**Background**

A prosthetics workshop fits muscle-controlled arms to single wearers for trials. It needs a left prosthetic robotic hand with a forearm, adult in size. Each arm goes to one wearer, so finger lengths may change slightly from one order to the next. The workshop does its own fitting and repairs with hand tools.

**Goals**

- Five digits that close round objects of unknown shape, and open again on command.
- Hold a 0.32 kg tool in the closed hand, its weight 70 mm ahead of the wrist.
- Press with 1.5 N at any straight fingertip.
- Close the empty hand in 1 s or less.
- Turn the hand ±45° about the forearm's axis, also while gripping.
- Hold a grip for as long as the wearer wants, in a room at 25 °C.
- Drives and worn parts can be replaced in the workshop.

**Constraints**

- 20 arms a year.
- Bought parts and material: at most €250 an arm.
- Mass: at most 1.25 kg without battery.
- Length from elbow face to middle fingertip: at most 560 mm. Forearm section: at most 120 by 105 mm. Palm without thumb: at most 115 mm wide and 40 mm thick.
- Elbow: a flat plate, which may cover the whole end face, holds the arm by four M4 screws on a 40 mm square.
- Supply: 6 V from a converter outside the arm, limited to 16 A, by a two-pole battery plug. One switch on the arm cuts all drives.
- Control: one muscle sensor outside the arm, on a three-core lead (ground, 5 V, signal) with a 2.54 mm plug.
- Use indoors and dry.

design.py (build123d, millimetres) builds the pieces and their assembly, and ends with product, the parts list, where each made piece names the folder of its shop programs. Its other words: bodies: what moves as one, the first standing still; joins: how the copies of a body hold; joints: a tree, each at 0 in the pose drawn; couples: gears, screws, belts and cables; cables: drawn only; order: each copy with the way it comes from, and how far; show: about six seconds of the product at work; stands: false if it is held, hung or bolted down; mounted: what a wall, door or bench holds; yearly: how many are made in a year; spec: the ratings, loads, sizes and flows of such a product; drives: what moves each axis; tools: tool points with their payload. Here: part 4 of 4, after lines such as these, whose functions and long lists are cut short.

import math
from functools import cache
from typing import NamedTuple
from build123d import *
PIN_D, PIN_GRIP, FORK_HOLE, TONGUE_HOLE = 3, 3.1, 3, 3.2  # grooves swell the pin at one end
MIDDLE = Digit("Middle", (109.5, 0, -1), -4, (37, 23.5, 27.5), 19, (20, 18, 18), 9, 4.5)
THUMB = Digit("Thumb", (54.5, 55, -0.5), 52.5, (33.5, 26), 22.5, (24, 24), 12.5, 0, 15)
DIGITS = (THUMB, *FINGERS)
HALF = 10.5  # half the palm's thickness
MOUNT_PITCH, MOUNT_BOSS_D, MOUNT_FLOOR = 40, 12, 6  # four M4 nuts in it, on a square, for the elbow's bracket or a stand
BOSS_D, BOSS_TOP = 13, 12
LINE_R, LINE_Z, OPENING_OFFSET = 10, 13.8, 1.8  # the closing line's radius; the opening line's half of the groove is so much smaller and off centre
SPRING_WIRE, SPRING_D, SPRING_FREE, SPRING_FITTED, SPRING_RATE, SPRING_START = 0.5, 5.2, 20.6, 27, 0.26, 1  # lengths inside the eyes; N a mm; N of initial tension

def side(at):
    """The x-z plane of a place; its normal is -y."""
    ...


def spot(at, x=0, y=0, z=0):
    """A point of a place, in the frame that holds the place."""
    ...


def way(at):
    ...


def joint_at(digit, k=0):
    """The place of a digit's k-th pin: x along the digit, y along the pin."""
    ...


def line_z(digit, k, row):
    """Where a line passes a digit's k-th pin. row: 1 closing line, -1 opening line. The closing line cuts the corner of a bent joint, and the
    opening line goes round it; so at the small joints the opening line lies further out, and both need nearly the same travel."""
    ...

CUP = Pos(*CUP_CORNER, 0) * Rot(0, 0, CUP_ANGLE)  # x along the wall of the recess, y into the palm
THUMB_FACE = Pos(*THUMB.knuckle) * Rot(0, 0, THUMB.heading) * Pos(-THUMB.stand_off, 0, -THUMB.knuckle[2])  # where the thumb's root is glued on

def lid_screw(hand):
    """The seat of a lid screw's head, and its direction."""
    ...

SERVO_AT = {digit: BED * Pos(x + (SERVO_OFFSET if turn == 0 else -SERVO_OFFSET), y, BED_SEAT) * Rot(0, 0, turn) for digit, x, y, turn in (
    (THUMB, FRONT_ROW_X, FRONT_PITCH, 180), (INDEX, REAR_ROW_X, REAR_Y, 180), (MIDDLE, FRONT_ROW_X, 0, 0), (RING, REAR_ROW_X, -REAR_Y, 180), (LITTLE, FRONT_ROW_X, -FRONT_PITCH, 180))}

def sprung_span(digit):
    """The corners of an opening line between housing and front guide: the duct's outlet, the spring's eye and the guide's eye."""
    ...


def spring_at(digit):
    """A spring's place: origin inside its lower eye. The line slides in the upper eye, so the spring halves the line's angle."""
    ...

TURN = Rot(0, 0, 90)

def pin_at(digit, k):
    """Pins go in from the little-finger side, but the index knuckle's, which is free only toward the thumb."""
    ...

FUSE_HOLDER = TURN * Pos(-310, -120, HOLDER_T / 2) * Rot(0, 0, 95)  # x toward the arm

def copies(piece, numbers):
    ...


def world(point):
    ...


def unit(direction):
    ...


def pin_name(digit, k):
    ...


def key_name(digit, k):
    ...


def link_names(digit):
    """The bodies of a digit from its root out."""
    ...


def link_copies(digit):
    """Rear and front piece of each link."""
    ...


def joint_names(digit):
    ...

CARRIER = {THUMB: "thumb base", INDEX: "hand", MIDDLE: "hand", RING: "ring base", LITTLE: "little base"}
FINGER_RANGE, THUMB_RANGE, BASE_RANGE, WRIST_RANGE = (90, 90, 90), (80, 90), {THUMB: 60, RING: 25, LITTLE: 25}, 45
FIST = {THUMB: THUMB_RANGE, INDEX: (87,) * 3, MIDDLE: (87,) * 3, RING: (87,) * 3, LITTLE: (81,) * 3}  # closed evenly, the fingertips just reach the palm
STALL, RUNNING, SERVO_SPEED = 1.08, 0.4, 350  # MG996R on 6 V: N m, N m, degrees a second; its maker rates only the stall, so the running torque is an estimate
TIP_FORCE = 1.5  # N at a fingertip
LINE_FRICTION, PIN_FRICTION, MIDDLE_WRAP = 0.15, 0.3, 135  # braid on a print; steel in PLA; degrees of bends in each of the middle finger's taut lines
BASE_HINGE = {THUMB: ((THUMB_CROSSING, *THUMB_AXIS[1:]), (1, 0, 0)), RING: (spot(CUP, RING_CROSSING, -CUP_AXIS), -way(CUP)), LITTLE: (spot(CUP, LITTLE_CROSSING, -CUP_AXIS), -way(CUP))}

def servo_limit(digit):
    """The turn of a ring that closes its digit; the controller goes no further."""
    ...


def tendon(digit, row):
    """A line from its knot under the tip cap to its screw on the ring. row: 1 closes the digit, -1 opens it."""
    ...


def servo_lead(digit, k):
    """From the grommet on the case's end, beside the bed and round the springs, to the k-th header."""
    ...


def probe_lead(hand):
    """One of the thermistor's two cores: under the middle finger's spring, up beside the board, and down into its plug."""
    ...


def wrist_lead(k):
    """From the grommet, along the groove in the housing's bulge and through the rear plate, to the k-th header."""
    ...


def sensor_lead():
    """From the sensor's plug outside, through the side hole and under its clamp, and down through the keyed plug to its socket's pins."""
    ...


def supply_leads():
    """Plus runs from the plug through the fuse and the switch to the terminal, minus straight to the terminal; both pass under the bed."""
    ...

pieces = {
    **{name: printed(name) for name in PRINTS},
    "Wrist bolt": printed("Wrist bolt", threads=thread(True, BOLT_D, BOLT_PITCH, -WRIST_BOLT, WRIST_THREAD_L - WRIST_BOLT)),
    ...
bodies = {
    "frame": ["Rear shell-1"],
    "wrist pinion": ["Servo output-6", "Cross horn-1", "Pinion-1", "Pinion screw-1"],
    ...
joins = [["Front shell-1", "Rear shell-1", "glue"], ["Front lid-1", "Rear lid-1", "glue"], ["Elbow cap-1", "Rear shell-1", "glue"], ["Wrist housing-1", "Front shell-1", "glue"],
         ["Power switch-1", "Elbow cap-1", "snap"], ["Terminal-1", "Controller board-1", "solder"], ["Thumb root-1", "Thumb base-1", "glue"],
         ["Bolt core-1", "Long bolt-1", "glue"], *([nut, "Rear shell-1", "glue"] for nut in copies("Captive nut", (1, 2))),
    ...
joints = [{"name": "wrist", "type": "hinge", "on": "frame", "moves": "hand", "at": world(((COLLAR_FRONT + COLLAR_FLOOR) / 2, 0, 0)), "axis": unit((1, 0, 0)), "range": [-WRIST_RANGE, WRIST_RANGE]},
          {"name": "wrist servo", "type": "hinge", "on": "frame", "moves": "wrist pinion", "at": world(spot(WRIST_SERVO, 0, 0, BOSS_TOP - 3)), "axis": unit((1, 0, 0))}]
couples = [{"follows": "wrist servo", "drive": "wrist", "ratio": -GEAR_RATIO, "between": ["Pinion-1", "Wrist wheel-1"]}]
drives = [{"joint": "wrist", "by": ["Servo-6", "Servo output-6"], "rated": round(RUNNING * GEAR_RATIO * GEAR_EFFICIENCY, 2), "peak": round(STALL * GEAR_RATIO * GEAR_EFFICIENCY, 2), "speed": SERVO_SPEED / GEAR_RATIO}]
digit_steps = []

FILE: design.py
# A half turn of a ring winds in 31 mm of the closing line, and pays out 26 mm of the opening line. A digit takes 25 to 30 mm and 20 to 24 mm.
# As its joints take their turns, the opening line has from 0.3 mm too little to 3.3 mm too much; the wrist's roll changes a closing line's way
# by 0.5 mm at most, and a digit's two lines together by -0.6 to +1.2 mm. The spring takes all this up, and through the digit keeps the closing line
# taut too: it holds 1.6 mm of line at a sag of 5.5 (4.6 N), 2.9 mm at 7.5 (3.5 N) and 7 mm at 12 (1.5 N). Under a hard pull the line straightens
# and opens the digit directly, with the spring at 4.6 N, half of what it bears.
for n, digit in enumerate(DIGITS, 1):
    name, links, halves = digit.name.lower(), link_names(digit), link_copies(digit)
    servo, ring, limit = f"{name} servo", f"Tendon ring-{n}", servo_limit(digit)
    bodies[f"{name} pulley"] = [ring, f"Servo output-{n}", f"Servo horn-{n}", f"Horn screw-{n}", *copies("Ring screw", (2 * n - 1, 2 * n))]
    joints.append({"name": servo, "type": "hinge", "on": "frame", "moves": f"{name} pulley", "at": world(spot(SERVO_AT[digit], 0, 0, BOSS_TOP - 3)),
                   "axis": [0, 0, -1], "range": [0, limit]})
    drives.append({"joint": servo, "by": [f"Servo-{n}", f"Servo output-{n}"], "rated": RUNNING, "peak": STALL, "speed": SERVO_SPEED})
    if digit in BASE_RANGE:
        at, axis = BASE_HINGE[digit]
        joints.append({"name": f"{name} base hinge", "type": "hinge", "on": "hand", "moves": CARRIER[digit], "at": world(at), "axis": unit(axis), "range": [0, BASE_RANGE[digit]]})
        couples.append({"follows": f"{name} base hinge", "drive": servo, "ratio": BASE_RANGE[digit] / limit, "cable": True})
    for k, (joint, angle) in enumerate(zip(joint_names(digit), THUMB_RANGE if digit is THUMB else FINGER_RANGE)):
        at = joint_at(digit, k)
        bodies[links[k]] = [*halves[k], key_name(digit, k)]
        fork_link, fork_half = (0, 0) if k == 0 else (k - 1, 1)
        bodies[links[fork_link]].append(pin_name(digit, k))
        joins += [[*halves[k], "glue"], *([key_name(digit, k), half, "glue"] for half in halves[k]), [pin_name(digit, k), halves[fork_link][fork_half], "press"]]
        joints.append({"name": joint, "type": "hinge", "on": links[k - 1] if k else CARRIER[digit], "moves": links[k], "at": world(at.position), "axis": unit(side(at).z_dir), "range": [0, angle]})
        couples.append({"follows": joint, "drive": servo, "ratio": FIST[digit][k] / limit, "cable": True})

    # Each digit is glued and pinned on the bench, then pinned to its knuckle.
    at = joint_at(digit)
    along, across, palm_side = unit(way(at)), unit(side(at).z_dir), spot(at, 0, 0, 1) - at.position
    steps = []
    for k, (rear, front) in enumerate(halves):
        steps.append({"put": [rear], "from": along, "travel": 15} if k else {"put": [rear]})
        if k:
            steps.append({"put": [pin_name(digit, k)], "from": across, "travel": 26})
        steps += [{"put": [piece], "from": along, "travel": 6} for piece in (key_name(digit, k), front) if "tip cap" not in piece]
    if digit is not THUMB:
        bodies[links[0]].append(f"{digit.name} finger cover-1")
        joins += [[f"{digit.name} finger cover-1", half, "glue"] for half in halves[0]]
        steps.append({"put": [f"{digit.name} finger cover-1"], "from": unit(-palm_side), "travel": 8})
    digit_steps.append([{"group": name, "steps": steps}, {"put": [f"@{name}"], "from": along, "travel": 20}, {"put": [pin_name(digit, 0)], "from": unit(side(pin_at(digit, 0)).z_dir), "travel": 26}])

UP, BACK, FORWARD, REARWARD, THUMB_SIDE, LITTLE_SIDE = map(unit, ((0, 0, 1), (0, 0, -1), (1, 0, 0), (-1, 0, 0), (0, 1, 0), (0, -1, 0)))


def put(names, side_, travel):
    return {"put": [names] if isinstance(names, str) else names, "from": side_, "travel": travel}


def hook_on(n, digit):
    """A spring comes up through its window in the apron, and its lower eye goes over the peg's head."""
    at = TURN * spring_at(digit)
    moves = (spot(at, 0, 0, -0.6) - at.position, way(at) * 4.2, Vector(0, 0, -35))
    return {"put": [f"Tension spring-{n}"], "path": [[round(v, 2) for v in move] for move in moves]}


thumb_steps, index_steps, middle_steps, ring_steps, little_steps = digit_steps
order = [
    {"put": ["Rear shell-1"]}, put("Front shell-1", FORWARD, 10), *(put(f"Captive nut-{n}", unit(lid_screw(hand)[1]), 8) for n, hand in ((1, 1), (2, -1))),
    {"group": "elbow", "steps": [{"put": ["Elbow cap-1"]}, put(copies("Mounting nut", range(1, 5)), FORWARD, 8),
                                 put("Lead clamp-1", REARWARD, 10), put(copies("Clamp screw", (1, 2)), REARWARD, 15), put("Power switch-1", UP, 28)]},
    put("@elbow", REARWARD, 20),
    {"group": "board", "steps": [{"put": ["Controller board-1"]}, put(["Terminal-1", "Probe socket-1", "Sensor socket-1", *copies("Header", range(1, 7))], UP, 8)]},
    put("@board", UP, 40), put(copies("Board screw", range(1, 5)), UP, 30),
    {"group": "bed", "steps": [{"put": ["Servo bed-1"]}, put("Heat probe-1", FORWARD, 28), put("Front guide-1", FORWARD, 10), put("Front guide screw-1", FORWARD, 30),
                               *(hook_on(n, digit) for n, digit in enumerate(DIGITS, 1))]},
    put("@bed", UP, 60), put(copies("Bed screw", (1, 2)), UP, 50),
    *(put([f"Servo-{n}", f"Servo output-{n}"], UP, 45) for n in range(1, 6)), put(copies("Servo screw", range(1, 21)), UP, 25),
    put("Rear guide-1", UP, 15), put("Guide screw-1", UP, 20),
    *(step for n in range(1, 6) for step in (
        {"group": f"ring {n}", "steps": [{"put": [f"Tendon ring-{n}"]}, put(f"Servo horn-{n}", UP, 10), put(copies("Ring screw", (2 * n - 1, 2 * n)), UP, 10)]}, put(f"@ring {n}", UP, 15))),
    put(copies("Horn screw", range(1, 6)), UP, 12),
    {"group": "wrist drive", "steps": [{"put": ["Wrist housing-1"]}, put(["Servo-6", "Servo output-6"], FORWARD, 35), put(copies("Servo screw", (21, 22)), FORWARD, 25), put("Wrist guide-1", FORWARD, 20),
                                       put(copies("Guide screw", (2, 3)), FORWARD, 22), put("Cross horn-1", FORWARD, 8), put("Pinion-1", FORWARD, 10), put("Pinion screw-1", FORWARD, 25)]},
    put("@wrist drive", FORWARD, 10), put([*copies("Lead plug", range(1, 7)), "Probe plug-1", "Sensor board plug-1"], UP, 12), put("Lead clamp-2", UP, 20), put(copies("Clamp screw", (3, 4)), UP, 25),
    {"group": "whole hand", "steps": [
        {"put": ["Palm-1"]}, *middle_steps, *index_steps,
        {"group": "ring side", "steps": [{"put": ["Ring base-1"]}, *ring_steps]}, put("@ring side", UP, 30),
        {"group": "little side", "steps": [{"put": ["Little base-1"]}, *little_steps]}, put("@little side", UP, 30),
        {"group": "cored bolt", "steps": [{"put": ["Long bolt-1"]}, put("Bolt core-1", unit(way(CUP)), 85)]}, put("@cored bolt", unit(-way(CUP)), 85),
        {"group": "thumb side", "steps": [{"put": ["Thumb base-1"]}, put("Thumb root-1", unit(way(THUMB_FACE)), 6), *thumb_steps]}, put("@thumb side", THUMB_SIDE, 22), put("Thumb bolt-1", REARWARD, 60),
        # Each palm bolt is turned by its socket until its cross hole lines up, and pinned, before the wrist bolt's head covers the thumb bolt's socket.
        put(copies("Keeper screw", (1, 2)), BACK, 16),
        {"group": "wrist bearing", "steps": [{"put": ["Collar-1"]}, put("Wrist wheel-1", REARWARD, 56), put("Thrust washer-1", FORWARD, 12), put("Wrist fork-1", FORWARD, 12), put("Fork screw-1", UP, 15)]},
        put("@wrist bearing", REARWARD, 22), put("Wrist bolt-1", THUMB_SIDE, 70), put("Wrist nut-1", LITTLE_SIDE, 12),
        # The ten lines are threaded from the fingertips and knotted there, before the caps go on.
        *(put(f"{digit.name} tip cap-1", unit(way(joint_at(digit))), 6) for digit in DIGITS),
        put(["Main cover-1"], BACK, 10), put(["Ring cover-1"], BACK, 10), put(["Little cover-1", "Thumb cover-1"], BACK, 10), put([*copies("Cover screw", range(1, 6)), "Long cover screw-1"], BACK, 24)]},
    # Each digit's lines are first pushed through their duct in the housing. The gears are meshed with the wrist servo at its middle and the fork's screw in line
    # with the collar's palm-side screw. Each opening line is led through its spring's eye. With the hand open and the wrist straight, each closing line is
    # pulled taut, and each opening line until it has stretched its spring to the fitted length; a line is wound once round its ring screw, clamped and knotted.
    put("@whole hand", FORWARD, 40), put("Collar screw-1", UP, 12), put("Collar screw-2", BACK, 12), put("Collar screw-3", THUMB_SIDE, 12),
    {"group": "lid", "steps": [{"put": ["Rear lid-1"]}, put("Front lid-1", FORWARD, 10)]}, put("@lid", UP, 45),
    *(put(f"Lid screw-{n}", unit(-lid_screw(hand)[1]), 15) for n, hand in ((1, 1), (2, -1))),
    {"group": "fuse", "steps": [{"put": ["Fuse holder-1"]}, put("Fuse-1", [round(v, 4) for v in -side(FUSE_HOLDER).z_dir], 15)]}, put("@fuse", UP, 15),
    put(["Supply plug-1", "Sensor plug-1"], UP, 15),  # crimped on their leads, once these are through the wall
]


def grip(*shares):
    """How far each digit is closed."""
    return {f"{digit.name.lower()} servo": round(share * servo_limit(digit)) for digit, share in zip(DIGITS, shares)}


def line_pull(k):
    """In the middle finger's closing line at its k-th pin, for the force at the straight tip and against the sprung opening line."""
    rub = PIN_FRICTION * PIN_D / 2
    return (TIP_FORCE * sum(MIDDLE.links[k:]) + OPENING_PULL * WRAP_LOSS * (rub - line_z(MIDDLE, k, -1))) / (line_z(MIDDLE, k, 1) - rub)


# The torque on the middle finger's ring for that force, with the friction of the pins and of the lines' bends, in N mm
OUTLET, CORNER, EYE_AT = sprung_span(MIDDLE)
OPENING_PULL = (SPRING_START + SPRING_RATE * (SPRING_FITTED - SPRING_FREE)) / ((OUTLET - CORNER).normalized() + (EYE_AT - CORNER).normalized()).length
WRAP_LOSS = math.exp(LINE_FRICTION * math.radians(MIDDLE_WRAP))
RING_TORQUE = round((max(map(line_pull, range(len(MIDDLE.links)))) * WRAP_LOSS - OPENING_PULL / WRAP_LOSS) * LINE_R)

product = {
    "name": "Printed tendon hand with servo forearm",
    "yearly": 20,
    "pieces": pieces, "bodies": bodies, "joins": joins, "joints": joints, "couples": couples, "drives": drives,
    "tools": [{"on": "Palm-1", "at": world((70, 0, HALF + 15)), "payload_kg": 0.32}, {"on": "Middle tip cap-1", "at": world(spot(joint_at(MIDDLE, 2), MIDDLE.links[2])), "payload_kg": 0.15}],
    # Rails. 6 V, 6 A with all six servos at their running torque, and 15 A for the moment in which all start: from the battery's converter outside
    # (limited to 16 A), by the supply plug, the 7.5 A fuse in the plus lead (a short opens it within 5 s), the power switch (it cuts all drives) and
    # 1.5 mm2 leads to the terminal. On the board a MOSFET switches the servos' rail, and each servo has a resettable fuse that holds 1.1 A and trips
    # from 2.2 A, so that a stall (2.5 A) ends in seconds without the controller.
    # 5 V, 30 mA: from the terminal, by a 0.2 A resettable fuse and the board's regulator, for the ATtiny1626, the muscle sensor and the thermistor.
    # Each servo holds its own H-bridge and potentiometer; its flat three-wire lead brings 6 V, ground and the pulse from one output:
    # header 1 wrist, 2 little, 3 ring, 4 middle, 5 index, 6 thumb, all with the same pin-out. The keyed PH socket (ground, 5 V, signal) takes the muscle
    # sensor's lead to an analogue input, and the XH socket the thermistor's.
    # Each servo's return passes a shunt to an analogue input. The controller stops a digit at 1 A (the running torque), and then eases it
    # to 0.3 A, at which the friction of lines and gears keeps the grip: a held fist makes 9 W, which at 5.2 K/W would end at 72 C in a room of 25; ABS bears 80.
    # At 50 C on the thermistor, after some 20 minutes, it eases the grip to 0.15 A a digit (4.5 W, 48 C). The MOSFET is off unless the controller holds it on:
    # it drops at 60 C, if the thermistor is open, if a servo draws more than it is asked for, and when the watchdog resets a hung controller.
    "cables": [*(tendon(digit, row) for digit in DIGITS for row in (1, -1)),
               sensor_lead(), wrist_lead(0), *(servo_lead(digit, 5 - n) for n, digit in enumerate(DIGITS)), probe_lead(1), probe_lead(-1), *supply_leads()],
    "order": order,
    "show": [{"move": grip(0.55, 0.75, 0.75, 0.75, 0.8), "seconds": 1.2}, {"move": {"wrist": 40}, "seconds": 0.8}, {"move": {"wrist": -30}, "seconds": 1},
             {"move": {"wrist": 0, **grip(0.55, 0, 0, 0.83, 0.88)}, "seconds": 1}, {"move": grip(0.64, 0.72, 0, 0, 0), "seconds": 1}, {"move": grip(0, 0, 0, 0, 0), "seconds": 1}],
    "stands": False, "mounted": ["Elbow cap-1"],
    "spec": {"grams": 1000, "volts": 6,
             "loads": [{"joint": "wrist", "newton_metres": drives[0]["peak"]}],
             "mates": [["Elbow cap-1", f"holes {MOUNT_PITCH}"]],
             "work": [{"drive": "middle servo", "by": "motor", "out": "middle servo", "travel": servo_limit(MIDDLE), "newtons": RING_TORQUE, "rated": 1000 * RUNNING}]},
}
